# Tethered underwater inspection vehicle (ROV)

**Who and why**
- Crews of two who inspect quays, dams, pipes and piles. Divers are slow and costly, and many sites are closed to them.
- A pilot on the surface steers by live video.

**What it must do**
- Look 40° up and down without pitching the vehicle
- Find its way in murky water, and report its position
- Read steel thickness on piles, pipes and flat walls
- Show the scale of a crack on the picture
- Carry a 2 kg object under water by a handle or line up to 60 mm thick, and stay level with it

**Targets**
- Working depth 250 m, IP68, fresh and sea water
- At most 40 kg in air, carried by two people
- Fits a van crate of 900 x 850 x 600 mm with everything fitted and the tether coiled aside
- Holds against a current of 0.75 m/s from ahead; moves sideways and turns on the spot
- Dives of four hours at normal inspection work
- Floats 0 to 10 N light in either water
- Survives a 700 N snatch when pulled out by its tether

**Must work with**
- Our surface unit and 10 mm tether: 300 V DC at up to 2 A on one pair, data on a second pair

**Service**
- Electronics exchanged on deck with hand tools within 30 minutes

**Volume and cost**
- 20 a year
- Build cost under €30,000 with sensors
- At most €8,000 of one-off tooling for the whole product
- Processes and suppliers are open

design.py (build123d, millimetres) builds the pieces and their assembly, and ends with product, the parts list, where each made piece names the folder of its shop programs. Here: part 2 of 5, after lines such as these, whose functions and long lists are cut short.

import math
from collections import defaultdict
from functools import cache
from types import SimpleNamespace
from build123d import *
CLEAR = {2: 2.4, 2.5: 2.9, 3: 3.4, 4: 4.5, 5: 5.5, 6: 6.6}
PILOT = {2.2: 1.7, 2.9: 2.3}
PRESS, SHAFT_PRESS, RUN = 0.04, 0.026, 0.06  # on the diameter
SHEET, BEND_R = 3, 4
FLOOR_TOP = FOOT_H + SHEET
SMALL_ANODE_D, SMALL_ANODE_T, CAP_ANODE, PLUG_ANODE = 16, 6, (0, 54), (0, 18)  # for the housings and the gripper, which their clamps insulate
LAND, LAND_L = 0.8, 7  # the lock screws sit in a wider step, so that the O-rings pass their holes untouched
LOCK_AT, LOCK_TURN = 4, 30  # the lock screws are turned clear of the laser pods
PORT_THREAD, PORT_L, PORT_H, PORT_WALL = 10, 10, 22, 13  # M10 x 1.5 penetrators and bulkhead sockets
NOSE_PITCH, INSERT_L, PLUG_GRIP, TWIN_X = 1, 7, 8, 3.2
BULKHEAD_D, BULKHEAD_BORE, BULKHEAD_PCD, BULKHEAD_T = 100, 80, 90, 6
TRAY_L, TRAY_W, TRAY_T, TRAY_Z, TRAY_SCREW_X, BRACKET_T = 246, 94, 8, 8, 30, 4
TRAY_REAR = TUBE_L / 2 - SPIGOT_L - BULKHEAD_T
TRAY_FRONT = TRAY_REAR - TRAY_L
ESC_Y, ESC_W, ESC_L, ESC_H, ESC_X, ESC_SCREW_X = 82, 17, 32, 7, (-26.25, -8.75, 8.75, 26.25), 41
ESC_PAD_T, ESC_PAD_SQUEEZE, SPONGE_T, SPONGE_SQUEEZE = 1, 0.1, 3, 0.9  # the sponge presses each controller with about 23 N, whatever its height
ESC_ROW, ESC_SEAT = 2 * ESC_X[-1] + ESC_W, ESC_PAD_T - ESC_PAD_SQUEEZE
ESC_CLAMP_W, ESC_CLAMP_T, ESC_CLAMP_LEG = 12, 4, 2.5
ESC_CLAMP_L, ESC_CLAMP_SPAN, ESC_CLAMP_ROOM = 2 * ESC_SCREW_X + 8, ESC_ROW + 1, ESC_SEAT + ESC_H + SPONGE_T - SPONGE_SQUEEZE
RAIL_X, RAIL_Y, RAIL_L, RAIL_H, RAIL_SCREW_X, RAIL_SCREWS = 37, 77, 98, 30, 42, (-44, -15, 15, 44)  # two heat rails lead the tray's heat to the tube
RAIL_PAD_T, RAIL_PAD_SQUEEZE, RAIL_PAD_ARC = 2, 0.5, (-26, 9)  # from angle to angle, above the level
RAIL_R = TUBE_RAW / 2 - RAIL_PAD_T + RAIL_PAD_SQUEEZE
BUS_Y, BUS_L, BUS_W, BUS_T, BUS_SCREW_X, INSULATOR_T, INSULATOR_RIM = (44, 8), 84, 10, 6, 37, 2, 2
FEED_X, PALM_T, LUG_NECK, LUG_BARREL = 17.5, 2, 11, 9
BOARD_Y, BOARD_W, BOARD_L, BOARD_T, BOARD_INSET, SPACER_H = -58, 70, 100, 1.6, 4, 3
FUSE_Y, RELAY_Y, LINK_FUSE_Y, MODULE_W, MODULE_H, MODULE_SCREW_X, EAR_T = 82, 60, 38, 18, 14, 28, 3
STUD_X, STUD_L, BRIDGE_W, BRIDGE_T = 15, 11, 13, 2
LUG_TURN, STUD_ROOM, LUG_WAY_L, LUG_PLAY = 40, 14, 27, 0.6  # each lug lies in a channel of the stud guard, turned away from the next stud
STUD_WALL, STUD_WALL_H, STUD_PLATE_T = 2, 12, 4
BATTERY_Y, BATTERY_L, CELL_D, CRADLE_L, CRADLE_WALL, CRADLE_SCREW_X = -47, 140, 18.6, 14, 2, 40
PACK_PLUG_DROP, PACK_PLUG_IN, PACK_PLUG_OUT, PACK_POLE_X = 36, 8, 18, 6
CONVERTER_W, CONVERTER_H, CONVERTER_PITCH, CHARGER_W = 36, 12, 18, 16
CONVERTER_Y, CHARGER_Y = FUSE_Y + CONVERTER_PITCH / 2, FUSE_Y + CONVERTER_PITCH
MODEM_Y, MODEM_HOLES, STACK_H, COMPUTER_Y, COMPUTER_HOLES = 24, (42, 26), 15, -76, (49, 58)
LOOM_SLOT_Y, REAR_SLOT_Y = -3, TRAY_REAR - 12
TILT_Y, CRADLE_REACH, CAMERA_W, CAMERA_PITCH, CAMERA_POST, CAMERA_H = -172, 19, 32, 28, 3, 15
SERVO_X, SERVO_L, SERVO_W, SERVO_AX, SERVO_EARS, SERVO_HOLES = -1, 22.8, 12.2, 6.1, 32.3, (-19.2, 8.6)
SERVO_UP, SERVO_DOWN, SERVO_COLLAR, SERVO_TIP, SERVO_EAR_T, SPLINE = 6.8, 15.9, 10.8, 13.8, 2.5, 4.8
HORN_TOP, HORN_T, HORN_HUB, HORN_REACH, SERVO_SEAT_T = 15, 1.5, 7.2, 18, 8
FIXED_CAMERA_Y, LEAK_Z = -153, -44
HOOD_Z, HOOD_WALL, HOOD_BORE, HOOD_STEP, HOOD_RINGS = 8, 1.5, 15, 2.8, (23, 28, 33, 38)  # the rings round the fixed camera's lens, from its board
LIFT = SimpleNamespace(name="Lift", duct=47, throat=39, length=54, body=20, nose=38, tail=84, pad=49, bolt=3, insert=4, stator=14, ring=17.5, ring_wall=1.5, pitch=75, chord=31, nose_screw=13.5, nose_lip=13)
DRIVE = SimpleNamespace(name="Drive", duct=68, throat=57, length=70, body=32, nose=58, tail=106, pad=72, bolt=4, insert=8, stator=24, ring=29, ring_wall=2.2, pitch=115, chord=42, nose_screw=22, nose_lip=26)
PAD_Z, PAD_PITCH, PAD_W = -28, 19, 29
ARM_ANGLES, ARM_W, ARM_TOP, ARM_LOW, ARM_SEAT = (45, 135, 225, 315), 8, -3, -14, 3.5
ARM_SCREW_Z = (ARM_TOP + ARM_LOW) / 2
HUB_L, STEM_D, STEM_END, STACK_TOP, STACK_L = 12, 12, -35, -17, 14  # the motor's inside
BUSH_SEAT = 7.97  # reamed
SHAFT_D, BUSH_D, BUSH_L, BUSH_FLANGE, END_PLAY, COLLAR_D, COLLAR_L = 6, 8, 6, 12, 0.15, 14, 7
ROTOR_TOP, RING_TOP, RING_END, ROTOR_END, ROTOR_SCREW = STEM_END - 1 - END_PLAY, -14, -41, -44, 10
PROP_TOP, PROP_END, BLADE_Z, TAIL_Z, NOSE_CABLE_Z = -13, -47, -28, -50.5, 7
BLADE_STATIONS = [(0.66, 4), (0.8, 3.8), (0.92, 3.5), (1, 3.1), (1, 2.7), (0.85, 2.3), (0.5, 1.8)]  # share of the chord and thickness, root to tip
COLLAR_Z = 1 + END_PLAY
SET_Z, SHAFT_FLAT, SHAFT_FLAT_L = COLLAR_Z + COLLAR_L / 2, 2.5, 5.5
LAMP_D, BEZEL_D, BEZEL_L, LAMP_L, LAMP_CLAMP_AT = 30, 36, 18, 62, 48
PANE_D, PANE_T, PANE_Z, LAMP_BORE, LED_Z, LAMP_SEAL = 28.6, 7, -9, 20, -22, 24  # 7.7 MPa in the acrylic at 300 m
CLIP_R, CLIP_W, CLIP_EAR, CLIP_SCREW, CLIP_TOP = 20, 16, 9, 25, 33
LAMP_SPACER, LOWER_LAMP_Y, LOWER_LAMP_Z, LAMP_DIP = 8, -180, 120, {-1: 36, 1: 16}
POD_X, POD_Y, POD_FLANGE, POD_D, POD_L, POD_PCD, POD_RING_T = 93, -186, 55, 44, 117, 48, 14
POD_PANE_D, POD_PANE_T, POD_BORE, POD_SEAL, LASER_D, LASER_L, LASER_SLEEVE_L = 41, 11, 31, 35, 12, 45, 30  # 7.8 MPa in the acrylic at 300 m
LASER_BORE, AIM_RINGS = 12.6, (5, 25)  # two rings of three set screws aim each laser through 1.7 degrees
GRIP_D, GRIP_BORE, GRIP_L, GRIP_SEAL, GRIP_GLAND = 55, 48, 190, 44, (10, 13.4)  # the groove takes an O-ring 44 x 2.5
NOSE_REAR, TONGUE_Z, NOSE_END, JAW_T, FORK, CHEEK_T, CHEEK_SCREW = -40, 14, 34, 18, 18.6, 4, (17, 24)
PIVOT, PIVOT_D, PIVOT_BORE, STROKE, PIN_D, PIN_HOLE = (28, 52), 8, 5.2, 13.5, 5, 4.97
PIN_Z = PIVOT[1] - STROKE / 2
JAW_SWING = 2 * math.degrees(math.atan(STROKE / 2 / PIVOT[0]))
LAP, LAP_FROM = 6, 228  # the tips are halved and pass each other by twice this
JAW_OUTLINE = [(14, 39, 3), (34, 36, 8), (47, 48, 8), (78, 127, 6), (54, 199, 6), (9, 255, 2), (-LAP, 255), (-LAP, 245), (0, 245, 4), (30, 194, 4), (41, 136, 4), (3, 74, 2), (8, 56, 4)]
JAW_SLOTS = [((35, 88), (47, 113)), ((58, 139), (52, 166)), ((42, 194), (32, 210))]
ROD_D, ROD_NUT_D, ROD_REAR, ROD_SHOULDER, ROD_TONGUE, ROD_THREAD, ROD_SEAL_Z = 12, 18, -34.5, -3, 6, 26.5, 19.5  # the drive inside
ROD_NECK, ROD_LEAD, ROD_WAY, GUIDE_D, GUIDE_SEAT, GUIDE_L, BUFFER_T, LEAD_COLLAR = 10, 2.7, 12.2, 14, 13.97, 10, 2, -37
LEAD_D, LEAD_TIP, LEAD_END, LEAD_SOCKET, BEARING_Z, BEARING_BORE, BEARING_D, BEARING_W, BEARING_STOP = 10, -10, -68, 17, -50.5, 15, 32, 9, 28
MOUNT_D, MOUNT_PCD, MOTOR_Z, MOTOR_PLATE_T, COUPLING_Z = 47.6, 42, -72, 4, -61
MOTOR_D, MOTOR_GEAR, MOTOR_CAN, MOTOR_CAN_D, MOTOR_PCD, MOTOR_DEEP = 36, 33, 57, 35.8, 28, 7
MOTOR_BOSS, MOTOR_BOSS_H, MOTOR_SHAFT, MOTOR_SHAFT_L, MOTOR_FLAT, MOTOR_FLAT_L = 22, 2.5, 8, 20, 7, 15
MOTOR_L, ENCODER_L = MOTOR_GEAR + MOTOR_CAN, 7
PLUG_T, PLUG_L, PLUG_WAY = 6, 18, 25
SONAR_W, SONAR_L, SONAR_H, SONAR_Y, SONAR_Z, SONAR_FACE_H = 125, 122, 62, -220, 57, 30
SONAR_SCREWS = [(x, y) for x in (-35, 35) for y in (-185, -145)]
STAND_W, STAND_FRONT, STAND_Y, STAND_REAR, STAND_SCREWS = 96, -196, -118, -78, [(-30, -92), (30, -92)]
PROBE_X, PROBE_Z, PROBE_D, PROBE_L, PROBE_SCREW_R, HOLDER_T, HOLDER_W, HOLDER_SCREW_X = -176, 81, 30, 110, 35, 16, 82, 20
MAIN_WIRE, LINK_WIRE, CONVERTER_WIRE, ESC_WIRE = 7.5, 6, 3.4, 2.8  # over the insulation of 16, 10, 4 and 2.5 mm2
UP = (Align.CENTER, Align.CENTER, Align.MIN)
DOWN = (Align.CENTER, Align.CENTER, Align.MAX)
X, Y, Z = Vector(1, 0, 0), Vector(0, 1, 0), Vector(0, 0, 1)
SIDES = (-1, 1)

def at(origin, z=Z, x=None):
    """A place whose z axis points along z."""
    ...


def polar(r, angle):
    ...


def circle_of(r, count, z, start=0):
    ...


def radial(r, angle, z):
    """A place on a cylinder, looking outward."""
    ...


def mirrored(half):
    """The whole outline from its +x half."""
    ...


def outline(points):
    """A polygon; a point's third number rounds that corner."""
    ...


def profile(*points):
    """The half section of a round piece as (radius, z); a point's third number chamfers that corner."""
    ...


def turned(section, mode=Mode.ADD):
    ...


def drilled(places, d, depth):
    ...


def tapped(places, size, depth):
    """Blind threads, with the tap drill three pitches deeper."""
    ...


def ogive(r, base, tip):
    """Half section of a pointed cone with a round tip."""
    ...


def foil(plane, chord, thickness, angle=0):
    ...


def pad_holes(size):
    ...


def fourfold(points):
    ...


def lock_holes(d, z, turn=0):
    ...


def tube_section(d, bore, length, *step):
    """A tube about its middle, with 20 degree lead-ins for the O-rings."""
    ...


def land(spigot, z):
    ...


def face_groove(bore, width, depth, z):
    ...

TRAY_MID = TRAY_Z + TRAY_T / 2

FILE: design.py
def make_bulkhead():
    """The rear one carries the tray, and leads a part of its heat to the flange."""
    with BuildPart() as bulkhead:
        with BuildSketch():
            Circle(BULKHEAD_D / 2)
            with BuildSketch(mode=Mode.SUBTRACT) as openings:
                Circle(BULKHEAD_BORE / 2)
                with Locations((0, TRAY_MID)):
                    Rectangle(BULKHEAD_D, 12, mode=Mode.SUBTRACT)
                fillet(openings.vertices().filter_by(lambda v: abs(abs(v.Y - TRAY_MID) - 6) < 0.01), 3.5)
        extrude(amount=BULKHEAD_T)
        drilled(circle_of(BULKHEAD_PCD / 2, 4, BULKHEAD_T, 45) + [Pos(s * TRAY_SCREW_X, TRAY_MID, BULKHEAD_T) for s in SIDES], CLEAR[3], BULKHEAD_T)
    return bulkhead.part


BOARD_HOLES = [(sx * (BOARD_W / 2 - BOARD_INSET), sy * (BOARD_L / 2 - BOARD_INSET)) for sx in SIDES for sy in SIDES]
COMPUTER_FEET = fourfold([(COMPUTER_HOLES[0] / 2, COMPUTER_HOLES[1] / 2)])
STACK_FEET = fourfold([(MODEM_HOLES[0] / 2, MODEM_HOLES[1] / 2)])
CONVERTER_FEET = fourfold([(MODULE_SCREW_X, CONVERTER_PITCH / 2)])
RAIL_FEET = [(s * RAIL_SCREW_X, RAIL_Y + y) for s in SIDES for y in RAIL_SCREWS]
CRADLE_Y = [BATTERY_Y + s * (BATTERY_L / 2 + CRADLE_WALL - CRADLE_L / 2) for s in SIDES]


def make_tray():
    """Heat spreader of the speed controllers and the pack, and of switch, charger and converter, which are bedded in heat paste. One hole pattern serves both housings."""
    with BuildPart() as tray:
        with BuildSketch():
            with Locations((0, TRAY_FRONT + TRAY_L / 2)):
                Rectangle(TRAY_W, TRAY_L)
            with Locations((0, LOOM_SLOT_Y)):
                SlotOverall(34, 9, mode=Mode.SUBTRACT)
            with Locations((0, REAR_SLOT_Y)):
                SlotOverall(50, 13, mode=Mode.SUBTRACT)
        extrude(amount=TRAY_T)
        above = [(x, y + BOARD_Y) for x, y in BOARD_HOLES] + [(s * ESC_SCREW_X, ESC_Y) for s in SIDES] + [(s * BUS_SCREW_X, y) for s in SIDES for y in BUS_Y]
        below = [(s * MODULE_SCREW_X, y) for s in SIDES for y in (LINK_FUSE_Y, RELAY_Y, FUSE_Y, CHARGER_Y)] + [(x, y + MODEM_Y) for x, y in STACK_FEET]
        drilled([Pos(*p, TRAY_T) for p in above + below], 3, TRAY_T)
        drilled([Pos(x, y + COMPUTER_Y, TRAY_T) for x, y in COMPUTER_FEET], 2.5, TRAY_T)
        drilled([Pos(s * CRADLE_SCREW_X, y, TRAY_T) for s in SIDES for y in CRADLE_Y] + [Pos(*p, TRAY_T) for p in RAIL_FEET], CLEAR[3], TRAY_T)
        tapped([at((s * TRAY_SCREW_X, y, TRAY_T / 2), Y * way) for s in SIDES for y, way in ((TRAY_FRONT, -1), (TRAY_REAR, 1))], 3, 7.5)
    return tray.part


def make_heat_rail():
    """Lies along x, about the housing's axis: z points outward, y up. Its crown follows the tube's bore; its upper face is bedded in heat paste."""
    with BuildPart() as rail:
        with BuildSketch(Plane.YZ):
            with Locations((TRAY_Z, RAIL_X)):
                Rectangle(RAIL_H, RAIL_R, align=(Align.MAX, Align.MIN))
            Circle(RAIL_R, mode=Mode.INTERSECT)
        extrude(amount=RAIL_L / 2, both=True)
        tapped([at((x, TRAY_Z, RAIL_SCREW_X), Y) for x in RAIL_SCREWS], 3, 9.5)
    return rail.part


def make_rail_pad():
    """Drawn at its free thickness, on its rail. Its outer face is a slick film, which is greased and slides in over the tube's cone."""
    low, high = RAIL_PAD_ARC
    with BuildPart() as pad:
        with BuildSketch(Plane.XZ.rotated((-high, 0, 0))):
            with Locations((0, RAIL_R)):
                Rectangle(RAIL_L - 2, RAIL_PAD_T, align=(Align.CENTER, Align.MIN))
        revolve(axis=Axis.X, revolution_arc=high - low)
    return pad.part


def make_thermal_pad():
    """Drawn at its free thickness, as is the sponge."""
    with BuildPart() as pad:
        Box(ESC_ROW, ESC_L, ESC_PAD_T, align=UP)
    return pad.part


def make_sponge():
    with BuildPart() as sponge:
        Box(ESC_ROW, ESC_CLAMP_W, SPONGE_T, align=DOWN)
    return sponge.part


def make_speed_controller():
    with BuildPart() as esc:
        Box(ESC_W, ESC_L, ESC_H, align=UP)
        fillet(esc.edges().filter_by(Axis.Y), 1.5)
    return esc.part


def make_controller_clamp():
    """A stiff bridge. Its feet bottom on the tray, and the sponge under it presses the four controllers into their thermal pad."""
    with BuildPart() as clamp:
        Box(ESC_CLAMP_L, ESC_CLAMP_W, ESC_CLAMP_T, align=UP)
        Box(ESC_CLAMP_SPAN + 2 * ESC_CLAMP_LEG, ESC_CLAMP_W, ESC_CLAMP_ROOM + ESC_CLAMP_T, align=UP)
        Box(ESC_CLAMP_SPAN, ESC_CLAMP_W, ESC_CLAMP_ROOM, align=UP, mode=Mode.SUBTRACT)
        drilled([Pos(s * ESC_SCREW_X, 0, ESC_CLAMP_T) for s in SIDES], CLEAR[3], ESC_CLAMP_T)
    return clamp.part


BUS_TERMINALS = (*ESC_X, 0)


def make_bus_bar():
    with BuildPart() as bar:
        with BuildSketch():
            RectangleRounded(BUS_L, BUS_W, 2)
        extrude(amount=BUS_T)
        drilled([Pos(s * BUS_SCREW_X, 0, BUS_T) for s in SIDES], 4.5, BUS_T)  # for the shoulder washers
        drilled([Pos(x, 0, BUS_T) for x in BUS_TERMINALS], 3, BUS_T)
        drilled([Pos(s * FEED_X, 0, BUS_T) for s in SIDES], 5, BUS_T)
    return bar.part


def make_bus_insulator():
    with BuildPart() as insulator:
        with BuildSketch():
            RectangleRounded(BUS_L + 2 * INSULATOR_RIM, BUS_W + 2 * INSULATOR_RIM, 3)
        extrude(amount=INSULATOR_T)
        drilled([Pos(s * BUS_SCREW_X, 0, INSULATOR_T) for s in SIDES], CLEAR[3], INSULATOR_T)
    return insulator.part


def make_fuse_strap():
    """From the stud of one module to that of the next."""
    pitch = FUSE_Y - RELAY_Y
    with BuildPart() as strap:
        with BuildSketch():
            SlotCenterToCenter(pitch, BRIDGE_W, rotation=90)
        extrude(amount=BRIDGE_T)
        drilled([Pos(0, s * pitch / 2, BRIDGE_T) for s in SIDES], CLEAR[5], BRIDGE_T)
    return strap.part


def make_ring_terminal():
    with BuildPart() as terminal:
        Cylinder(3, 1.5, align=UP)
        with Locations((0, 4, 0)):
            Box(3.4, 5, 1.5, align=UP)
        with Locations(at((0, 4, 2), Y)):
            Cylinder(2, 4, align=UP)
            Cylinder(1.5, 4, align=UP, mode=Mode.SUBTRACT)
        drilled([Pos(0, 0, 1.5)], 3.2, 1.5)
    return terminal.part


LUG_PLACE = at((0, LUG_NECK, 3.6), (0, 1, 1), X)


@cache
def make_cable_lug(wire):
    """Tubular lug for an M5 screw, its barrel bent up 45 degrees."""
    with BuildPart() as lug:
        Cylinder(5, PALM_T, align=UP)
        Box(wire, LUG_NECK + 1, PALM_T, align=(Align.CENTER, Align.MIN, Align.MIN))
        with Locations(LUG_PLACE):
            Cylinder(wire / 2 + 1, LUG_BARREL, align=UP)
            Cone(wire / 4, wire / 2 + 1, 3, align=DOWN)
        drilled([LUG_PLACE * Pos(0, 0, LUG_BARREL)], wire + 0.2, LUG_BARREL - 2)
        drilled([Pos(0, 0, PALM_T)], 5.3, PALM_T)
    return lug.part


def make_control_board():
    with BuildPart() as board:
        Box(BOARD_W, BOARD_L, BOARD_T, align=UP)
        drilled([Pos(*p, BOARD_T) for p in BOARD_HOLES], 3.2, BOARD_T)
    return board.part


def make_leak_probe():
    with BuildPart() as probe:
        Box(12, 6, 3, align=UP)
        chamfer(probe.edges().group_by(Axis.Z)[-1], 0.5)
    return probe.part


def make_power_module():
    """Fuse holder or solid-state main switch, with two ears and two M5 studs."""
    with BuildPart() as module:
        with BuildSketch():
            RectangleRounded(2 * MODULE_SCREW_X + 10, MODULE_W, 3)
        extrude(amount=EAR_T)
        Box(44, MODULE_W, MODULE_H, align=UP)
        with Locations(*[(s * STUD_X, 0, MODULE_H) for s in SIDES]):
            Cylinder(2.5, STUD_L, align=UP)
        drilled([Pos(s * MODULE_SCREW_X, 0, EAR_T) for s in SIDES], CLEAR[3], EAR_T)
    return module.part


STRAPS = {1: (FUSE_Y, RELAY_Y), -1: (RELAY_Y, LINK_FUSE_Y)}  # on each side, the rows that a strap joins
# The lower housing's lugs on studs: side, row, turn from pointing aft toward the right, and wire
STUD_LUGS = {"pack plus": (-1, FUSE_Y, 180 - LUG_TURN, MAIN_WIRE), "bus feed": (-1, LINK_FUSE_Y, -LUG_TURN, MAIN_WIRE), "link feed": (1, LINK_FUSE_Y, LUG_TURN, LINK_WIRE)}
STUD_GUARD_FEET = [(s * MODULE_SCREW_X, y) for s in SIDES for y in (LINK_FUSE_Y, FUSE_Y)]


def make_stud_guard():
    """Walls each potential off from the next, higher than the studs, and keeps the lugs from turning. It hangs under z = 0, the modules' faces; its legs stand on the fuse holders' ears."""
    length = FUSE_Y - LINK_FUSE_Y + MODULE_W
    ways = [(Pos(side * STUD_X, y) * Rot(0, 0, -turn), wire + 2 + LUG_PLAY) for side, y, turn, wire in STUD_LUGS.values()]
    with BuildPart() as guard:
        with BuildSketch():
            with Locations((0, RELAY_Y)):
                RectangleRounded(2 * MODULE_SCREW_X + 10, length, 3)
        extrude(amount=-STUD_PLATE_T)
        with BuildSketch():
            with Locations((0, RELAY_Y)):
                RectangleRounded(2 * STUD_X + STUD_ROOM + 2 * STUD_WALL, length, 3)
            for place, width in ways:
                with Locations(place):
                    Rectangle(width + 2 * STUD_WALL, LUG_NECK + LUG_BARREL - 1, align=(Align.CENTER, Align.MIN))
        extrude(amount=-STUD_WALL_H)
        with BuildSketch():
            for side, (a, b) in STRAPS.items():
                with Locations((side * STUD_X, (a + b) / 2)):
                    SlotCenterToCenter(a - b, STUD_ROOM, rotation=90)
            for place, width in ways:
                with Locations(place):
                    Circle(STUD_ROOM / 2)
                    Rectangle(width, LUG_WAY_L, align=(Align.CENTER, Align.MIN))
        extrude(amount=-STUD_WALL_H, mode=Mode.SUBTRACT)
        with Locations(*STUD_GUARD_FEET):
            Cylinder(4, MODULE_H - EAR_T, align=UP)
        drilled([Pos(*p, MODULE_H - EAR_T) for p in STUD_GUARD_FEET], CLEAR[3], MODULE_H - EAR_T + STUD_PLATE_T)
    return guard.part


def make_charger():
    with BuildPart() as charger:
        with BuildSketch():
            RectangleRounded(2 * MODULE_SCREW_X + 10, CHARGER_W, 3)
        extrude(amount=EAR_T)
        Box(44, CHARGER_W, MODULE_H, align=UP)
        drilled([Pos(s * MODULE_SCREW_X, 0, EAR_T) for s in SIDES], CLEAR[3], EAR_T)
    return charger.part


def make_tether_converter():
    with BuildPart() as converter:
        with BuildSketch():
            RectangleRounded(2 * MODULE_SCREW_X + 10, CONVERTER_W, 3)
        extrude(amount=EAR_T)
        Box(48, CONVERTER_W, CONVERTER_H, align=UP)
        drilled([Pos(*p, EAR_T) for p in CONVERTER_FEET], CLEAR[3], EAR_T)
    return converter.part


def make_tether_modem():
    with BuildPart() as modem:
        Box(50, 44, EAR_T, align=UP)
        Box(32, 40, 11, align=UP)
        drilled([Pos(*p, EAR_T) for p in STACK_FEET], CLEAR[3], EAR_T)
    return modem.part


def make_network_switch():
    with BuildPart() as switch:
        Box(50, 44, BOARD_T, align=UP)
        Box(12, 12, 3, align=UP)
        with GridLocations(11, 38, 3, 2):
            Box(9, 6, 6.6, align=UP)  # keyed sockets: five ports and the supply
        drilled([Pos(*p, BOARD_T) for p in STACK_FEET], CLEAR[3], BOARD_T)
    return switch.part


def make_computer():
    with BuildPart() as computer:
        with BuildSketch():
            with Locations((0, 10)):
                RectangleRounded(56, 85, 3)
        extrude(amount=BOARD_T)
        with Locations((-18, 43, BOARD_T), (0, 43, BOARD_T), (18, 43, BOARD_T)):
            Box(15, 19, 14, align=UP)  # network and USB sockets
        with Locations((0, -2, BOARD_T)):
            Box(16, 16, 8, align=UP)  # processor under its sink
        with Locations((24.5, 0, BOARD_T)):
            Box(5, 50, 8, align=UP)
        drilled([Pos(*p, BOARD_T) for p in COMPUTER_FEET], 2.7, BOARD_T)
    return computer.part


def battery_section(room=0):
    """Ten 18650 cells in rows of three, four and three, hanging under y = 0."""
    rise, r = CELL_D * math.sin(math.radians(60)), CELL_D / 2 + 0.3
    with BuildSketch() as sketch:
        add(outline(mirrored([(CELL_D, -r), (1.5 * CELL_D, -r - rise), (CELL_D, -r - 2 * rise)])))
        offset(amount=r + room)
    return sketch.sketch


def pack_plug_section(tight=0):
    """Two bevelled corners key it."""
    half = 12 - tight / 2
    return outline(mirrored([(half, 6), (half, -3), (9, -6)]))


def make_battery():
    """Its socket is in the end at -z."""
    with BuildPart() as battery:
        extrude(battery_section(), BATTERY_L / 2, both=True)
        extrude(Pos(0, -PACK_PLUG_DROP, -BATTERY_L / 2) * pack_plug_section(PRESS), PACK_PLUG_IN, dir=Z, mode=Mode.SUBTRACT)
    return battery.part


def make_battery_plug():
    with BuildPart() as plug:
        extrude(Pos(0, 0, -PACK_PLUG_IN) * pack_plug_section(), PACK_PLUG_IN + PACK_PLUG_OUT, dir=Z)
        drilled([Pos(s * PACK_POLE_X, 0, PACK_PLUG_OUT) for s in SIDES], MAIN_WIRE + 0.2, PLUG_GRIP)
    return plug.part


def make_battery_cradle():
    """A cup for one end of the pack; z = 0 is the end of the pack."""
    with BuildPart() as cradle:
        with BuildSketch(Plane.XY.offset(-CRADLE_WALL)):
            add(battery_section(CRADLE_WALL))
            Rectangle(2 * CRADLE_SCREW_X + 9, 22, align=(Align.CENTER, Align.MAX))
            Rectangle(TRAY_W, 20, align=(Align.CENTER, Align.MIN), mode=Mode.SUBTRACT)
        extrude(amount=CRADLE_L)
        extrude(battery_section(0.2), CRADLE_L, dir=Z, mode=Mode.SUBTRACT)
        Box(2 * CELL_D + 12, 6, CRADLE_L, align=UP, mode=Mode.SUBTRACT)  # blunts the lips, where the pack lies on the tray
        extrude(battery_section(-6), CRADLE_WALL, dir=-Z, mode=Mode.SUBTRACT)
        drilled([at((s * CRADLE_SCREW_X, 0, CRADLE_L / 2 - CRADLE_WALL), Y) for s in SIDES], PILOT[2.9], 10)
    return cradle.part


def camera_holes(z):
    return [Pos(sx * CAMERA_PITCH / 2, sy * CAMERA_PITCH / 2, z) for sx in SIDES for sy in SIDES]


def make_camera():
    with BuildPart() as camera:
        Box(CAMERA_W, CAMERA_W, BOARD_T, align=UP)
        Box(16, 16, 6, align=UP)
        turned(profile((0, 6), (6, 6), (6, 10), (7, 10), (7, CAMERA_H, 0.5), (5, CAMERA_H), (4, CAMERA_H - 1.5), (0, CAMERA_H - 0.6)))
        drilled(camera_holes(BOARD_T), 2.4, BOARD_T)
    return camera.part


def camera_seat(z):
    """A plate with four posts whose tops lie at z."""
    with Locations((0, 0, z - CAMERA_POST)):
        Box(CAMERA_W + 2, CAMERA_W + 2, 3, align=DOWN)
        Box(12, 12, 3, align=DOWN, mode=Mode.SUBTRACT)
    with Locations(*camera_holes(z)):
        Cylinder(2.8, CAMERA_POST, align=DOWN)
    drilled(camera_holes(z), PILOT[2.2], CAMERA_POST + 3)


BRACKET_Y = TRAY_FRONT - BULKHEAD_T  # the brackets stand on the front bulkhead: z forward, y up


def bracket_foot():
    with Locations((0, TRAY_MID, 0)):
        Box(2 * TRAY_SCREW_X + 9, 12, BRACKET_T, align=UP)
    drilled([Pos(s * TRAY_SCREW_X, TRAY_MID, BRACKET_T) for s in SIDES], CLEAR[3], BRACKET_T)


def make_camera_bracket():
    reach = BRACKET_Y - FIXED_CAMERA_Y
    with BuildPart() as bracket:
        bracket_foot()
        with Locations((0, TRAY_MID + 1, 0)):
            Box(16, 10, reach - CAMERA_POST - 1, align=UP)
        camera_seat(reach)
    return bracket.part


def make_lens_hood():
    """Keeps reflections off the flat window. It stands on the camera's board, under the same screws."""
    rings = list(zip((HOOD_BORE / 2, *HOOD_RINGS), HOOD_RINGS))
    face = [(r, HOOD_Z + k * HOOD_STEP) for k, ring in enumerate(rings) for r in ring]
    back = [(r + HOOD_WALL * (HOOD_BORE / 2 < r < HOOD_RINGS[-1]), z - HOOD_WALL) for r, z in reversed(face)]
    with BuildPart() as hood:
        turned(face + back)
        with Locations(*camera_holes(BOARD_T)):
            Cylinder(2.4, HOOD_Z - BOARD_T, align=UP)
        drilled(camera_holes(HOOD_Z), 2.4, HOOD_Z)
    return hood.part


def make_servo_bracket():
    reach = BRACKET_Y - TILT_Y
    with BuildPart() as bracket:
        bracket_foot()
        with BuildSketch(Plane.YZ.offset(SERVO_X)):
            add(outline([(TRAY_MID + 6, 0), (TRAY_MID + 6, 10, 4), (10, reach - 20, 4), (10, reach + 12.5, 4), (-10, reach + 12.5, 4), (-10, reach - 24, 4), (TRAY_MID - 6, 0)]))
            with Locations((0, reach + SERVO_AX - SERVO_L / 2)):
                Rectangle(SERVO_W + 0.5, SERVO_L + 0.5, mode=Mode.SUBTRACT)
        extrude(amount=-SERVO_SEAT_T)
        drilled([at((SERVO_X, 0, reach + z), X) for z in SERVO_HOLES], PILOT[2.2], SERVO_SEAT_T)
    return bracket.part


def horn_outline(room=0):
    with BuildSketch() as sketch:
        Circle(HORN_HUB / 2 + room)
        add(outline(mirrored([(2.6 + room, 0), (1.6 + room, HORN_REACH + room, 1.2)])))
    return sketch.sketch


def make_servo_horn():
    with BuildPart() as horn:
        extrude(Pos(0, 0, HORN_TOP) * horn_outline(), HORN_T, dir=-Z)
        with Locations((0, 0, HORN_TOP)):
            Cylinder(HORN_HUB / 2, HORN_TOP - SERVO_COLLAR - 0.5, align=DOWN)
        drilled([Pos(0, 0, SERVO_TIP)], SPLINE - 0.06, 3)
        drilled([Pos(0, 0, HORN_TOP)], 2.2, HORN_T)
    return horn.part


def make_tilt_cradle():
    """Turns about x; z is the line of sight. The servo's horn lies in a pocket of its arm."""
    inner = SERVO_X + HORN_TOP - HORN_T
    with BuildPart() as cradle:
        with BuildSketch(Plane.YZ.offset(inner)):
            Circle(6)
            add(outline(mirrored([(6, 0), (9, CRADLE_REACH + 1)])))
        extrude(amount=CAMERA_W / 2 + 1 - inner)
        camera_seat(CRADLE_REACH + 3 + CAMERA_POST)
        extrude(Plane.YZ.offset(inner) * horn_outline(0.25), HORN_T, dir=X, mode=Mode.SUBTRACT)
        drilled([at((inner, 0, 0), -X)], CLEAR[2], 6)
    return cradle.part


def make_servo_case():
    with BuildPart() as case:
        with Locations((SERVO_AX - SERVO_L / 2, 0, -SERVO_DOWN)):
            Box(SERVO_L, SERVO_W, SERVO_UP + SERVO_DOWN, align=UP)
        with Locations((SERVO_AX - SERVO_L / 2, 0, 0)):
            Box(SERVO_EARS, SERVO_W, SERVO_EAR_T, align=UP)
        Cylinder(5.8, SERVO_COLLAR, align=UP)
        with Locations((-6.6, 0, 0)):
            Cylinder(2.8, SERVO_COLLAR, align=UP)
        drilled([Pos(x, 0, SERVO_EAR_T) for x in SERVO_HOLES], 2.3, SERVO_EAR_T)
        drilled([Pos(0, 0, SERVO_COLLAR)], SPLINE + 0.2, 2)
    return case.part


def make_servo_output():
    with BuildPart() as output:
        with Locations((0, 0, SERVO_TIP)):
            Cylinder(SPLINE / 2, 5, align=DOWN)
            with PolarLocations(SPLINE / 2, 21):
                Box(0.48, 0.3, 2.6, align=DOWN, mode=Mode.SUBTRACT)
        drilled([Pos(0, 0, SERVO_TIP)], 2, 4.5)
    return output.part


# ================================================================ thrusters
def arm_screws(size):
    return [radial(size.throat + ARM_SEAT + 2.2, angle, ARM_SCREW_Z) for angle in ARM_ANGLES]


def nose_screws(size, z):
    return [Pos(s * size.nose_screw, 0, z) for s in SIDES]


def make_duct(size):
    """Kort nozzle with its mounting pad, four rear struts and the tail cone."""
    lip = size.duct - 2.5
    with BuildPart() as duct:
        with BuildSketch(Plane.XZ):
            with BuildLine():
                Bezier((size.throat, -16), (size.throat, -7), (lip - 3.5, 0), (lip, 0))
                Bezier((lip, 0), (size.duct, 0), (size.duct, -2), (size.duct, -5))
                Bezier((size.duct, -5), (size.duct, -0.5 * size.length), (size.duct - 2, -0.75 * size.length), (size.throat + 3, -size.length))
                Polyline((size.throat + 3, -size.length), (size.throat, -size.length), (size.throat, -16))
            make_face()
        revolve(axis=Axis.Z)
        with BuildSketch(Plane.XZ.offset(-size.pad)):
            with Locations((0, PAD_Z)):
                RectangleRounded(PAD_W, PAD_W, 5)
        extrude(amount=size.pad - size.throat - 0.5)
        revolve(ogive(size.body, TAIL_Z, -size.tail), Axis.Z)
        revolve(ogive(size.body - 2.5, TAIL_Z, 4 - size.tail), Axis.Z, mode=Mode.SUBTRACT)
        for angle in ARM_ANGLES:
            ends = ((size.body - 1.6, TAIL_Z - 6), (size.throat + 1.2, 7 - size.length))
            loft([foil(Plane((*polar(r, angle), z), Z, (*polar(1, angle), 0)), 10, 3) for r, z in ends])
            with Locations(Rot(0, 0, angle) * Pos(size.throat + ARM_SEAT - 5, 0, ARM_LOW)):
                Box(10, ARM_W + 0.3, -ARM_LOW, align=UP, mode=Mode.SUBTRACT)
        with Locations(*arm_screws(size)):
            Cylinder(3.1, 8, align=UP, mode=Mode.SUBTRACT)
        drilled(arm_screws(size), 3.2, 3)
        drilled(pad_holes(size), size.bolt + 1, size.insert + 1.5)
    return duct.part

def make_stator_base(size):
    """Hub, bearing tube and four foil arms."""
    seat = size.throat + ARM_SEAT - 0.1
    with BuildPart() as base:
        turned(profile((BUSH_SEAT / 2, 0), (size.body - 1.7, 0), (size.body - 1.7, -1.5), (size.body, -1.5), (size.body, -HUB_L), (STEM_D / 2 + 1.5, -HUB_L), (STEM_D / 2 + 1.5, STACK_TOP),
                       (STEM_D / 2 - 0.05, STACK_TOP), (STEM_D / 2 - 0.05, STEM_END, 0.4), (BUSH_SEAT / 2, STEM_END)))
        for angle in ARM_ANGLES:
            stations = ((size.body - 2, -7, 9.6, 4.4), (seat - 12, -8, 9, 4), (seat - 4, ARM_SCREW_Z, 10, 7.4))
            loft([foil(Plane((*polar(r, angle), z), Z, (*polar(1, angle), 0)), chord, thick) for r, z, chord, thick in stations], ruled=True)
            with Locations(Rot(0, 0, angle) * Pos(seat - 2.2, 0, ARM_LOW)):
                Box(4.4, ARM_W, ARM_TOP - ARM_LOW, align=UP)
        drilled([radial(seat, angle, ARM_SCREW_Z) for angle in ARM_ANGLES], PILOT[2.9], 8.5)
        drilled(nose_screws(size, 0), PILOT[2.9], 10)
        drilled([Pos(0, s * (size.stator - 3), 0) for s in SIDES], 4.8, HUB_L)  # for the leads, and to flush the motor
    return base.part


NOSE_SEAT, NOSE_WELL, BOOT_D, BOOT_L, BOOT_IN = 5, 6.2, 9, 8, 3.5


def make_nose_cone(size):
    with BuildPart() as cone:
        revolve(ogive(size.body, -1.4, size.nose), Axis.Z)
        revolve(ogive(size.body - 3, 0, size.nose - 4), Axis.Z, mode=Mode.SUBTRACT)
        Cylinder(size.body - 1.5, 2, align=DOWN, mode=Mode.SUBTRACT)
        with BuildPart() as bosses:
            with Locations(*nose_screws(size, 0)):
                Cylinder(4.6, size.nose, align=UP)
            with Locations(*[(s * (size.nose_screw + size.body) / 2, 0, 0) for s in SIDES]):
                Box(size.body - size.nose_screw, 5, size.nose, align=UP)
            revolve(ogive(size.body - 1, -1, size.nose - 1.5), Axis.Z, mode=Mode.INTERSECT)
        drilled(nose_screws(size, size.nose), NOSE_WELL, size.nose - NOSE_SEAT)
        with Locations((0, 0, size.nose_lip)), PolarLocations(size.nose_screw, 2):
            Box(size.body, NOSE_WELL, size.nose, align=(Align.MIN, Align.CENTER, Align.MIN), mode=Mode.SUBTRACT)  # each screw's well opens outward over a blunt lip, 1 thick
        drilled(nose_screws(size, NOSE_SEAT), 3.2, NOSE_SEAT)
        drilled([at((0, size.body, NOSE_CABLE_Z), Y)], BOOT_D + 0.2, 7)
    return cone.part


def make_stator(size):
    """Nine wound teeth under epoxy."""
    with BuildPart() as stator:
        with BuildSketch(Plane.XY.offset(STACK_TOP)):
            Circle(size.stator)
            Circle(size.stator - 1.2, mode=Mode.SUBTRACT)
            with PolarLocations(size.stator, 9, 20):
                Rectangle(4, 1.5, mode=Mode.SUBTRACT)
            with PolarLocations(size.stator / 2, 9):
                Rectangle(size.stator - 1, 0.2 * size.stator)
            Circle(STEM_D / 2 + 2)
        extrude(amount=-STACK_L)
        with Locations((0, 0, STACK_TOP - STACK_L / 2)), PolarLocations(0.74 * size.stator, 9):
            Box(0.3 * size.stator, 0.38 * size.stator, STACK_L + 6)
        drilled([Pos(0, 0, STACK_TOP)], STEM_D, STACK_L)
    return stator.part


def make_magnet_ring(size):
    """Steel flux ring with twelve magnets."""
    with BuildPart() as ring:
        with BuildSketch(Plane.XY.offset(STACK_TOP + 1)):
            Circle(size.ring - 0.5)
            Circle(size.stator + 0.5, mode=Mode.SUBTRACT)
            with PolarLocations(size.stator, 12):
                Rectangle(12, 0.1 * size.stator, mode=Mode.SUBTRACT)
        extrude(amount=-STACK_L - 2)
        turned(profile((size.ring - size.ring_wall, RING_TOP), (size.ring, RING_TOP, 0.3), (size.ring, RING_END), (size.ring - size.ring_wall, RING_END)))
    return ring.part


def rotor_section(size):
    """The spigot for the magnet ring is knurled."""
    spigot = size.ring - size.ring_wall + PRESS / 2
    return profile((SHAFT_D / 2, ROTOR_TOP), (BUSH_FLANGE / 2, ROTOR_TOP), (BUSH_FLANGE / 2, ROTOR_TOP - 1), (spigot, ROTOR_TOP - 1, 0.4), (spigot, RING_END), (size.ring, RING_END), (size.ring, ROTOR_END, 0.4), (SHAFT_D / 2, ROTOR_END))


def make_rotor_base(size):
    with BuildPart() as base:
        turned(rotor_section(size))
        drilled(circle_of(ROTOR_SCREW, 2, ROTOR_TOP), 3, 8)
        drilled(circle_of(ROTOR_SCREW, 2, ROTOR_TOP, 90), 4.5, 8)  # water flushes through
    return base.part


SHAFT_TOP = COLLAR_Z + COLLAR_L + 1
SHAFT_SECTION = profile((0, SHAFT_TOP), ((SHAFT_D - RUN) / 2, SHAFT_TOP, 0.5), ((SHAFT_D - RUN) / 2, ROTOR_TOP - 0.5), ((SHAFT_D + SHAFT_PRESS) / 2, ROTOR_TOP - 1), ((SHAFT_D + SHAFT_PRESS) / 2, ROTOR_END),
                        (3.9, ROTOR_END), (3.9, ROTOR_END - 2.5, 0.3), (0, ROTOR_END - 2.5))


def make_rotor_shaft():
    with BuildPart() as shaft:
        turned(SHAFT_SECTION)
        with Locations((0, -SHAFT_FLAT - 1, SET_Z)):
            Box(SHAFT_D, 2, SHAFT_FLAT_L, mode=Mode.SUBTRACT)  # flat for the set screw
    return shaft.part


COLLAR_SECTION = profile((SHAFT_D / 2, 0), (COLLAR_D / 2, 0, 0.4), (COLLAR_D / 2, COLLAR_L, 0.4), (SHAFT_D / 2, COLLAR_L))


def make_shaft_collar():
    with BuildPart() as collar:
        turned(COLLAR_SECTION)
        drilled([radial(COLLAR_D / 2, -90, COLLAR_L / 2)], 3, COLLAR_D / 2)
    return collar.part


def make_bush():
    with BuildPart() as bush:
        turned(profile((SHAFT_D / 2, 1, 0.3), (BUSH_FLANGE / 2, 1), (BUSH_FLANGE / 2, 0), (BUSH_D / 2, 0), (BUSH_D / 2, 1 - BUSH_L, 0.3), (SHAFT_D / 2, 1 - BUSH_L)))
        with Locations((0, 0, 1)), PolarLocations(BUSH_FLANGE / 2, 3):
            Box(BUSH_FLANGE - 4, 0.8, 0.4, align=DOWN, mode=Mode.SUBTRACT)  # water grooves in the thrust face
    return bush.part


def make_propeller(size, hand):
    """Three blades of even pitch on a cup that slips over the rotor; hand is 1 for right, -1 for left."""
    root, tip = 0.72 * size.body, size.throat - 1
    with BuildPart() as propeller:
        with BuildPart(mode=Mode.PRIVATE) as blade:
            sections = []
            for k, (share, thick) in enumerate(BLADE_STATIONS):
                r = root + (tip - 0.8 - root) * k / (len(BLADE_STATIONS) - 1)
                slope = math.atan(size.pitch / (2 * math.pi * max(r, size.body)))
                chord = min(share * size.chord, 1.9 * math.sqrt(tip ** 2 - r ** 2) / math.cos(slope))
                sections.append(foil(Plane((r, 0, BLADE_Z), Y, X), chord, thick, -math.degrees(slope)))
            loft(sections)
            if hand > 0:
                mirror(about=Plane.XZ, mode=Mode.REPLACE)
        turned(profile((0, PROP_TOP), (size.body + 0.5, PROP_TOP), (size.body + 0.5, PROP_END, 1), (0, PROP_END)))
        with PolarLocations(0, 3):
            add(blade.part)
        drilled([Pos(0, 0, PROP_TOP)], 2 * size.ring + 0.4, PROP_TOP - ROTOR_END)
        drilled([Pos(0, 0, ROTOR_END)], 8.1, 3)
        drilled(circle_of(ROTOR_SCREW, 2, ROTOR_END), CLEAR[3], 3)
        drilled(circle_of(ROTOR_SCREW, 2, ROTOR_END, 90), 4.5, 3)
    return propeller.part


def make_lift_duct(): return make_duct(LIFT)
def make_drive_duct(): return make_duct(DRIVE)
def make_lift_stator_base(): return make_stator_base(LIFT)
def make_drive_stator_base(): return make_stator_base(DRIVE)
def make_lift_nose_cone(): return make_nose_cone(LIFT)
def make_drive_nose_cone(): return make_nose_cone(DRIVE)
def make_lift_rotor_base(): return make_rotor_base(LIFT)
def make_drive_rotor_base(): return make_rotor_base(DRIVE)
def make_lift_propeller_right(): return make_propeller(LIFT, 1)
def make_lift_propeller_left(): return make_propeller(LIFT, -1)
def make_drive_propeller_right(): return make_propeller(DRIVE, 1)
def make_drive_propeller_left(): return make_propeller(DRIVE, -1)


# ================================================================ lamps and lasers
LAMP_THREAD_Z, LAMP_THREAD_PITCH, BEZEL_BORE, LAMP_WAY = PANE_Z - 1.6, 1, 28.9, 14
LAMP_SECTION = profile((LAMP_BORE / 2, PANE_Z), (LAMP_SEAL / 2, PANE_Z), (LAMP_SEAL / 2, LAMP_THREAD_Z), (LAMP_D / 2, LAMP_THREAD_Z, 0.7), (LAMP_D / 2, -LAMP_L, 1.5),
                       (PORT_THREAD / 2, -LAMP_L), (PORT_THREAD / 2, PORT_WALL - LAMP_L), (LAMP_WAY / 2, PORT_WALL - LAMP_L), (LAMP_WAY / 2, LED_Z), (LAMP_BORE / 2, LED_Z))
BEZEL_SECTION = profile((12, 0, 0.8), (BEZEL_D / 2, 0, 1.2), (BEZEL_D / 2, -BEZEL_L, 0.8), (LAMP_D / 2, -BEZEL_L), (LAMP_D / 2, LAMP_THREAD_Z), (BEZEL_BORE / 2, LAMP_THREAD_Z), (BEZEL_BORE / 2, PANE_Z + PANE_T), (12, PANE_Z + PANE_T))
PANE_SECTION = profile((0, 0), (PANE_D / 2, 0, 0.3), (PANE_D / 2, PANE_T, 0.3), (0, PANE_T))
REFLECTOR_H, LED_BOARD_D = PANE_Z - LED_Z - BOARD_T - 0.2, LAMP_BORE - 0.4  # the window seats on the body, whatever the board's thickness
REFLECTOR_SECTION = profile((8.8, 0), (9.9, 0), (9.9, REFLECTOR_H), (9.1, REFLECTOR_H), (6.8, 3.5), (6.8, 2.8), (8.8, 2.8))
LAMP_SPACER_SECTION = profile((CLEAR[5] / 2, 0), (8, 0, 0.4), (8, LAMP_SPACER, 0.4), (CLEAR[5] / 2, LAMP_SPACER))


def make_turned(section):
    with BuildPart() as piece:
        turned(section)
    return piece.part


def make_lamp_body(): return make_turned(LAMP_SECTION)
def make_lamp_bezel(): return make_turned(BEZEL_SECTION)
def make_lamp_window(): return make_turned(PANE_SECTION)
def make_reflector(): return make_turned(REFLECTOR_SECTION)
def make_lamp_spacer(): return make_turned(LAMP_SPACER_SECTION)


def make_lamp_board():
    with BuildPart() as board:
        Cylinder(LED_BOARD_D / 2, BOARD_T, align=UP)
    return board.part


def make_lamp_clamp():
    """One screw shuts the slit and sets the lamp's dip; the back lies toward -x."""
    with BuildPart() as clamp:
        with BuildSketch():
            Circle(CLIP_R - 0.5)
            add(outline([(-CLIP_R, -6, 1), (0, -6), (CLIP_EAR, 0), (CLIP_EAR, CLIP_TOP, 3), (-CLIP_R, CLIP_TOP, 3)]))
            Circle(LAMP_D / 2, mode=Mode.SUBTRACT)
            Rectangle(1.6, CLIP_TOP, align=(Align.CENTER, Align.MIN), mode=Mode.SUBTRACT)
        extrude(amount=CLIP_W / 2, both=True)
        drilled([at((CLIP_EAR, CLIP_SCREW, 0), X)], CLEAR[5], CLIP_EAR + CLIP_R)
    return clamp.part


POD_FACE = -POD_RING_T
POD_SECTION = profile((POD_BORE / 2, POD_FACE, 0.3), (POD_FLANGE / 2, POD_FACE, 0.4), (POD_FLANGE / 2, POD_FACE - 12, 1), (POD_D / 2, POD_FACE - 12), (POD_D / 2, -POD_L, 1.5), (PORT_THREAD / 2, -POD_L),
                      (PORT_THREAD / 2, PORT_WALL - POD_L), (POD_BORE / 2 - 1.5, PORT_WALL - POD_L), (POD_BORE / 2 - 1.5, POD_FACE - LASER_SLEEVE_L - 0.1), (POD_BORE / 2, POD_FACE - LASER_SLEEVE_L - 0.1))
POD_RING_SECTION = profile((14, 0, 1), (POD_FLANGE / 2, 0, 0.6), (POD_FLANGE / 2, POD_FACE, 0.4), (POD_PANE_D / 2 + 0.1, POD_FACE), (POD_PANE_D / 2 + 0.1, POD_FACE + POD_PANE_T), (14, POD_FACE + POD_PANE_T))
POD_PANE_SECTION = profile((0, 0), (POD_PANE_D / 2, 0, 0.3), (POD_PANE_D / 2, POD_PANE_T, 0.3), (0, POD_PANE_T))
LASER_SLEEVE_SECTION = profile((LASER_BORE / 2, 0), (POD_BORE / 2 - 0.025, 0, 0.5), (POD_BORE / 2 - 0.025, LASER_SLEEVE_L, 0.5), (LASER_BORE / 2, LASER_SLEEVE_L))
POD_GROOVE = (POD_SEAL, 2.1, 1.15)


def make_laser_pod():
    with BuildPart() as pod:
        turned(POD_SECTION)
        face_groove(*POD_GROOVE, POD_FACE)
        tapped(circle_of(POD_PCD / 2, 10, POD_FACE, 18), 3, 8)
    return pod.part


def make_pod_ring():
    with BuildPart() as ring:
        turned(POD_RING_SECTION)
        drilled(circle_of(POD_PCD / 2, 10, 0, 18), CLEAR[3], POD_RING_T)
    return ring.part


def make_pod_window(): return make_turned(POD_PANE_SECTION)


def aiming_screws(r):
    return [radial(r, angle, z) for z in AIM_RINGS for angle in (90, 210, 330)]


def make_laser_sleeve():
    """The laser is aimed true to the sleeve's outside in a V-block; the sleeve is then bonded in its pod."""
    with BuildPart() as sleeve:
        turned(LASER_SLEEVE_SECTION)
        drilled(aiming_screws(POD_BORE / 2), 3, POD_BORE / 2)
    return sleeve.part


def make_laser():
    return make_turned(profile((0, -LASER_L), (LASER_D / 2, -LASER_L, 0.5), (LASER_D / 2, 0, 0.5), (2.5, 0), (2.5, -2), (0, -2)))


# ================================================================ gripper
GRIP_TUBE_SECTION = tube_section(GRIP_D, GRIP_BORE, GRIP_L)
GRIP_SPIGOT, BEARING_TOP, NUT_ROOM = GRIP_BORE / 2 - 0.04, BEARING_Z + BEARING_W, ROD_NUT_D / 2 + 0.5
GRIP_GROOVE = [(GRIP_SPIGOT, -GRIP_GLAND[0]), (GRIP_SEAL / 2, -GRIP_GLAND[0]), (GRIP_SEAL / 2, -GRIP_GLAND[1]), (GRIP_SPIGOT, -GRIP_GLAND[1])]
BUFFER_Z, GUIDE_Z, ROD_SEAL_W = ROD_SHOULDER + STROKE, NOSE_END - GUIDE_L, 2.65
NOSE_SECTION = profile((GUIDE_SEAT / 2, NOSE_END, 0.3), (GRIP_D / 2, NOSE_END, 1), (GRIP_D / 2, 0, 0.5), *land(GRIP_SPIGOT, 0), *GRIP_GROOVE, (GRIP_SPIGOT, NOSE_REAR, 0.5), (BEARING_D / 2 - 0.05, NOSE_REAR),
                       (BEARING_D / 2 - 0.05, BEARING_TOP), (BEARING_STOP / 2, BEARING_TOP), (BEARING_STOP / 2, NOSE_REAR + 1), (NUT_ROOM, NOSE_REAR + 2.5), (NUT_ROOM, BUFFER_Z + BUFFER_T),
                       (ROD_WAY / 2, BUFFER_Z + BUFFER_T), (ROD_WAY / 2, ROD_SEAL_Z), (ROD_D / 2 + 1.6, ROD_SEAL_Z), (ROD_D / 2 + 1.6, ROD_SEAL_Z + ROD_SEAL_W), (ROD_WAY / 2, ROD_SEAL_Z + ROD_SEAL_W),
                       (ROD_WAY / 2, GUIDE_Z), (GUIDE_SEAT / 2, GUIDE_Z))
PLUG_SECTION = profile((PORT_THREAD / 2, PLUG_T), (GRIP_D / 2, PLUG_T, 1.5), (GRIP_D / 2, 0, 0.5), *land(GRIP_SPIGOT, 0), *GRIP_GROOVE, (GRIP_SPIGOT, -PLUG_L, 0.8), (PLUG_WAY / 2, -PLUG_L), (PLUG_WAY / 2, PLUG_T - PORT_WALL), (PORT_THREAD / 2, PLUG_T - PORT_WALL))
MOUNT_END = MOTOR_Z + MOTOR_PLATE_T
MOUNT_SECTION = profile((BEARING_D / 2, NOSE_REAR, 0.3), (MOUNT_D / 2, NOSE_REAR, 0.3), (MOUNT_D / 2, MOUNT_END, 0.3), (17.5, MOUNT_END), (17.5, BEARING_Z - 3), (BEARING_STOP / 2, BEARING_Z - 3), (BEARING_STOP / 2, BEARING_Z), (BEARING_D / 2, BEARING_Z))
MOTOR_PLATE_SECTION = profile((MOTOR_BOSS / 2 + 0.05, 0), (MOUNT_D / 2, 0, 0.3), (MOUNT_D / 2, MOTOR_PLATE_T, 0.3), (MOTOR_BOSS / 2 + 0.05, MOTOR_PLATE_T))
ROD_TIP, ROD_FLATS = PIN_Z + 7.5, NOSE_END - 1
# The tongue is cut on a neck that passes the seal untouched; a 20 degree cone then opens the seal.
ROD_SECTION = profile((0, ROD_TIP), (ROD_NECK / 2, ROD_TIP, 1), (ROD_NECK / 2, ROD_FLATS), ((ROD_D - RUN) / 2, ROD_FLATS - ROD_LEAD), ((ROD_D - RUN) / 2, ROD_SHOULDER),
                      (ROD_NUT_D / 2, ROD_SHOULDER, 0.5), (ROD_NUT_D / 2, ROD_REAR, 0.5), (LEAD_D / 2, ROD_REAR),
                      (LEAD_D / 2, ROD_REAR + ROD_THREAD), (4.25, ROD_REAR + ROD_THREAD), (4.25, ROD_REAR + ROD_THREAD + 4.5), (0, ROD_REAR + ROD_THREAD + 4.5))
SEAT_R = BEARING_BORE / 2 + 0.005
LEAD_SECTION = profile((0, LEAD_TIP), (LEAD_D / 2, LEAD_TIP, 1), (LEAD_D / 2, LEAD_COLLAR + 3.15), (3.9, LEAD_COLLAR + 3.15), (3.9, LEAD_COLLAR), (8.7, LEAD_COLLAR, 0.4), (8.7, BEARING_TOP), (SEAT_R, BEARING_TOP), (SEAT_R, BEARING_Z),
                       (7.15, BEARING_Z), (7.15, BEARING_Z - 1.1), (7.45, BEARING_Z - 1.1), (7.45, LEAD_END, 0.5), (MOTOR_SHAFT / 2, LEAD_END), (MOTOR_SHAFT / 2, LEAD_END + LEAD_SOCKET), (0, LEAD_END + LEAD_SOCKET))
PIVOT_SECTION = profile((PIVOT_BORE / 2, 0), ((PIVOT_D - 0.1) / 2, 0, 0.3), ((PIVOT_D - 0.1) / 2, FORK, 0.3), (PIVOT_BORE / 2, FORK))


def nose_locks(d, z):
    return lock_holes(d, z) + lock_holes(d, z, 90)


def make_gripper_tube():
    with BuildPart() as tube:
        turned(GRIP_TUBE_SECTION)
        drilled(nose_locks(GRIP_D, GRIP_L / 2 - LOCK_AT) + lock_holes(GRIP_D, LOCK_AT - GRIP_L / 2), CLEAR[3], 6)
    return tube.part


def make_gripper_nose():
    with BuildPart() as nose:
        turned(NOSE_SECTION)
        with Locations(*[(0, s * (FORK + GRIP_D) / 2, TONGUE_Z) for s in SIDES]):
            Box(GRIP_D + 2, GRIP_D, NOSE_END, align=UP, mode=Mode.SUBTRACT)
        drilled([at((s * CHEEK_SCREW[0], FORK / 2, CHEEK_SCREW[1]), Y) for s in SIDES], CLEAR[4], FORK)
        tapped(nose_locks(2 * (GRIP_SPIGOT + LAND), -LOCK_AT), 3, 6.5)
        tapped([p * Rot(180, 0, 0) for p in circle_of(MOUNT_PCD / 2, 4, NOSE_REAR, 45)], 3, 9.5)
    return nose.part


def make_gripper_plug():
    with BuildPart() as plug:
        turned(PLUG_SECTION)
        tapped([Pos(*PLUG_ANODE, PLUG_T)], 4, 7.5)
        tapped(lock_holes(2 * (GRIP_SPIGOT + LAND), -LOCK_AT), 3, 6.5)
    return plug.part


def make_bearing_housing():
    with BuildPart() as housing:
        turned(MOUNT_SECTION)
        drilled(circle_of(MOUNT_PCD / 2, 4, NOSE_REAR, 45), 3.2, NOSE_REAR - MOUNT_END)
        drilled([radial(MOUNT_D / 2, 0, COUPLING_Z)], 6.5, 8)  # way in for the set screw
    return housing.part


def make_motor_plate():
    with BuildPart() as plate:
        turned(MOTOR_PLATE_SECTION)
        drilled(circle_of(MOUNT_PCD / 2, 4, MOTOR_PLATE_T, 45) + circle_of(MOTOR_PCD / 2, 4, MOTOR_PLATE_T, 45), 3.2, MOTOR_PLATE_T)
    return plate.part


def make_push_rod():
    with BuildPart() as rod:
        turned(ROD_SECTION)
        with Locations(*[(0, s * (ROD_TONGUE + ROD_D) / 2, ROD_FLATS) for s in SIDES]):
            Box(2 * ROD_D, ROD_D, ROD_TIP, align=UP, mode=Mode.SUBTRACT)
        drilled([at((0, ROD_TONGUE / 2, PIN_Z), Y)], PIN_HOLE, ROD_TONGUE)
    return rod.part


def make_lead_screw():
    with BuildPart() as screw:
        turned(LEAD_SECTION)
        drilled([radial(SEAT_R, 0, COUPLING_Z)], 3, SEAT_R)
    return screw.part


def make_pivot_sleeve(): return make_turned(PIVOT_SECTION)


def make_cheek():
    """Lies in its sheet: x across, y forward. The two cheeks shut the jaw pin in over its whole stroke."""
    with BuildPart() as cheek:
        extrude(outline(mirrored([(PIVOT[0] + 12, PIVOT[1] + 11, 10), (PIVOT[0] + 12, PIVOT[1] - 12, 10), (26, TONGUE_Z + 0.5, 3)])), CHEEK_T, dir=Z)
        drilled([Pos(s * CHEEK_SCREW[0], CHEEK_SCREW[1], CHEEK_T) for s in SIDES], CLEAR[4], CHEEK_T)
        drilled([Pos(s * PIVOT[0], PIVOT[1], CHEEK_T) for s in SIDES], PIVOT_BORE, CHEEK_T)
    return cheek.part


SLOT_ANGLE = JAW_SWING / 2
TAIL_T, LAP_T = (JAW_T - ROD_TONGUE) / 2 - 0.2, JAW_T / 2 - 0.2


def make_jaw():
    """Lies in its plate: x across, y forward. The thin tail passes beside the rod's tongue; the halved tip stops on the other jaw's step."""
    with BuildPart() as jaw:
        with BuildSketch():
            add(outline(JAW_OUTLINE))
            with Locations((0, PIN_Z)):
                with Locations(Rot(0, 0, SLOT_ANGLE) * Pos(9, 0)):
                    SlotCenterToCenter(18, 18)
            for a, b in JAW_SLOTS:
                SlotCenterPoint(((a[0] + b[0]) / 2, (a[1] + b[1]) / 2), b, 11, mode=Mode.SUBTRACT)
            with Locations(Pos(0, PIN_Z) * Rot(0, 0, SLOT_ANGLE) * Pos(0.4, 0)):
                SlotCenterToCenter(1.6, PIN_D + 0.1, mode=Mode.SUBTRACT)
        extrude(amount=JAW_T)
        extrude(Pos(0, 0, TAIL_T) * outline([(-12, 30), (13, 30), (13, 64, 4), (-12, 64)]), JAW_T, dir=Z, mode=Mode.SUBTRACT)
        with Locations((LAP, LAP_FROM, LAP_T)):
            Box(3 * LAP, 30, JAW_T, align=(Align.MAX, Align.MIN, Align.MIN), mode=Mode.SUBTRACT)
        drilled([Pos(*PIVOT, JAW_T)], PIVOT_D, JAW_T)
    return jaw.part


def make_gearbox():
    with BuildPart() as box:
        Cylinder(MOTOR_D / 2, MOTOR_GEAR, align=DOWN)
        chamfer(box.edges(), 0.4)
        with BuildSketch(Plane.XY.offset(-MOTOR_DEEP - 1), Plane.XY.offset(2 - MOTOR_GEAR)):
            Circle(MOTOR_D / 2)
            Circle(MOTOR_D / 2 - 0.4, mode=Mode.SUBTRACT)
        extrude(amount=0.5, mode=Mode.SUBTRACT)  # joints of front cover, ring gear and motor flange
        Cylinder(MOTOR_BOSS / 2, MOTOR_BOSS_H, align=UP)
        drilled(circle_of(MOTOR_PCD / 2, 4, 0, 45), 3, MOTOR_DEEP)
        Cylinder(MOTOR_SHAFT / 2 + 0.1, 2 * MOTOR_DEEP, mode=Mode.SUBTRACT)
    return box.part


def make_gear_motor():
    with BuildPart() as motor:
        with Locations((0, 0, -MOTOR_GEAR)):
            Cylinder(MOTOR_CAN_D / 2, MOTOR_CAN, align=DOWN)
        fillet(motor.edges().group_by(Axis.Z)[0], MOTOR_CAN_D * 0.03)
        with Locations((0, 0, 0.45 * MOTOR_CAN - MOTOR_L)):
            Cylinder(MOTOR_CAN_D / 2 + 0.08, MOTOR_CAN * 0.6)  # flux ring rolled round the can
        with Locations((0, 0, -MOTOR_L)):
            Cylinder(MOTOR_CAN_D / 2 - 2, ENCODER_L, align=DOWN)  # cover of the terminals and the Hall encoder
    return motor.part


def make_gear_motor_shaft():
    with BuildPart() as shaft:
        turned(profile((0, -MOTOR_DEEP), (MOTOR_SHAFT / 2, -MOTOR_DEEP), (MOTOR_SHAFT / 2, MOTOR_SHAFT_L, 0.4), (0, MOTOR_SHAFT_L)))
        with Locations((MOTOR_FLAT, 0, MOTOR_SHAFT_L)):
            Box(MOTOR_SHAFT, MOTOR_SHAFT, MOTOR_FLAT_L, align=DOWN, mode=Mode.SUBTRACT)
    return shaft.part


def make_circlip():
    with BuildPart() as clip:
        with BuildSketch():
            with Locations((0, -0.4)):
                Circle(8.9)
            with Locations((-2.3, 8.4), (2.3, 8.4)):
                Circle(1.9)
                Circle(0.85, mode=Mode.SUBTRACT)
            Circle(7.15, mode=Mode.SUBTRACT)
            Rectangle(1, 12, align=(Align.CENTER, Align.MIN), mode=Mode.SUBTRACT)
        extrude(amount=1)
    return clip.part


def make_pin():
    return make_turned(profile((0, 0), (PIN_D / 2, 0, 0.4), (PIN_D / 2, JAW_T, 0.4), (0, JAW_T)))


# ================================================================ sensors and tether
def sonar_face(inset=0):
    with BuildSketch(Plane.XZ) as sketch:
        with Locations((0, SONAR_H - SONAR_FACE_H / 2)):
            RectangleRounded(SONAR_W - 2 * inset, SONAR_FACE_H - 2 * inset, 12 - inset)
    return sketch.sketch


def make_sonar():
    """The receiver's window above, the curved transmitter below; y = 0 is its face."""
    with BuildPart() as sonar:
        with BuildSketch(Plane.XZ.offset(-26)):
            RectangleRounded(SONAR_W, SONAR_H, 12, align=(Align.CENTER, Align.MIN))
        extrude(amount=26 - SONAR_L)
        extrude(Pos(0, 3) * sonar_face(), 24, dir=Y)
        extrude(sonar_face(7), 4, dir=Y)
        with BuildSketch(Plane.XY.offset(1)):
            with Locations((0, 66)):
                Circle(64)
            Rectangle(SONAR_W - 18, 60, mode=Mode.INTERSECT)
        extrude(amount=SONAR_H - SONAR_FACE_H - 1.5)
        with Locations(at((0, SONAR_L, SONAR_H / 2), Y)):
            Cylinder(9, 20, align=UP)  # connector
        drilled([at((x, y - SONAR_Y, 0), -Z) for x, y in SONAR_SCREWS], 4, 9)
    return sonar.part


def make_sonar_bezel():
    with BuildPart() as bezel:
        extrude(sonar_face(), 3, dir=Y)
        extrude(sonar_face(7), 3, dir=Y, mode=Mode.SUBTRACT)
    return bezel.part


STAND_H = SONAR_Z - FLOOR_TOP


def make_sonar_stand():
    section = [(STAND_REAR, 0), (STAND_REAR, SHEET), (STAND_Y + SHEET, SHEET, BEND_R), (STAND_Y + SHEET, STAND_H, BEND_R + SHEET), (STAND_FRONT, STAND_H), (STAND_FRONT, STAND_H - SHEET),
               (STAND_Y, STAND_H - SHEET, BEND_R), (STAND_Y, 0, BEND_R + SHEET)]
    with BuildPart() as stand:
        extrude(Plane.YZ * outline(section), STAND_W / 2, both=True)
        drilled([Pos(*p, STAND_H) for p in SONAR_SCREWS], CLEAR[4], SHEET)
        drilled([Pos(*p, SHEET) for p in STAND_SCREWS], 5.5, SHEET)
    return stand.part


def make_probe():
    return make_turned(profile((0, 0), (PROBE_D / 2, 0, 2), (PROBE_D / 2, -PROBE_L, 2), (6, -PROBE_L), (5, -PROBE_L - 14), (0, -PROBE_L - 14)))


def make_probe_membrane():
    return make_turned(profile((0, 0), (8, 0), (8, 3, 1), (0, 3)))
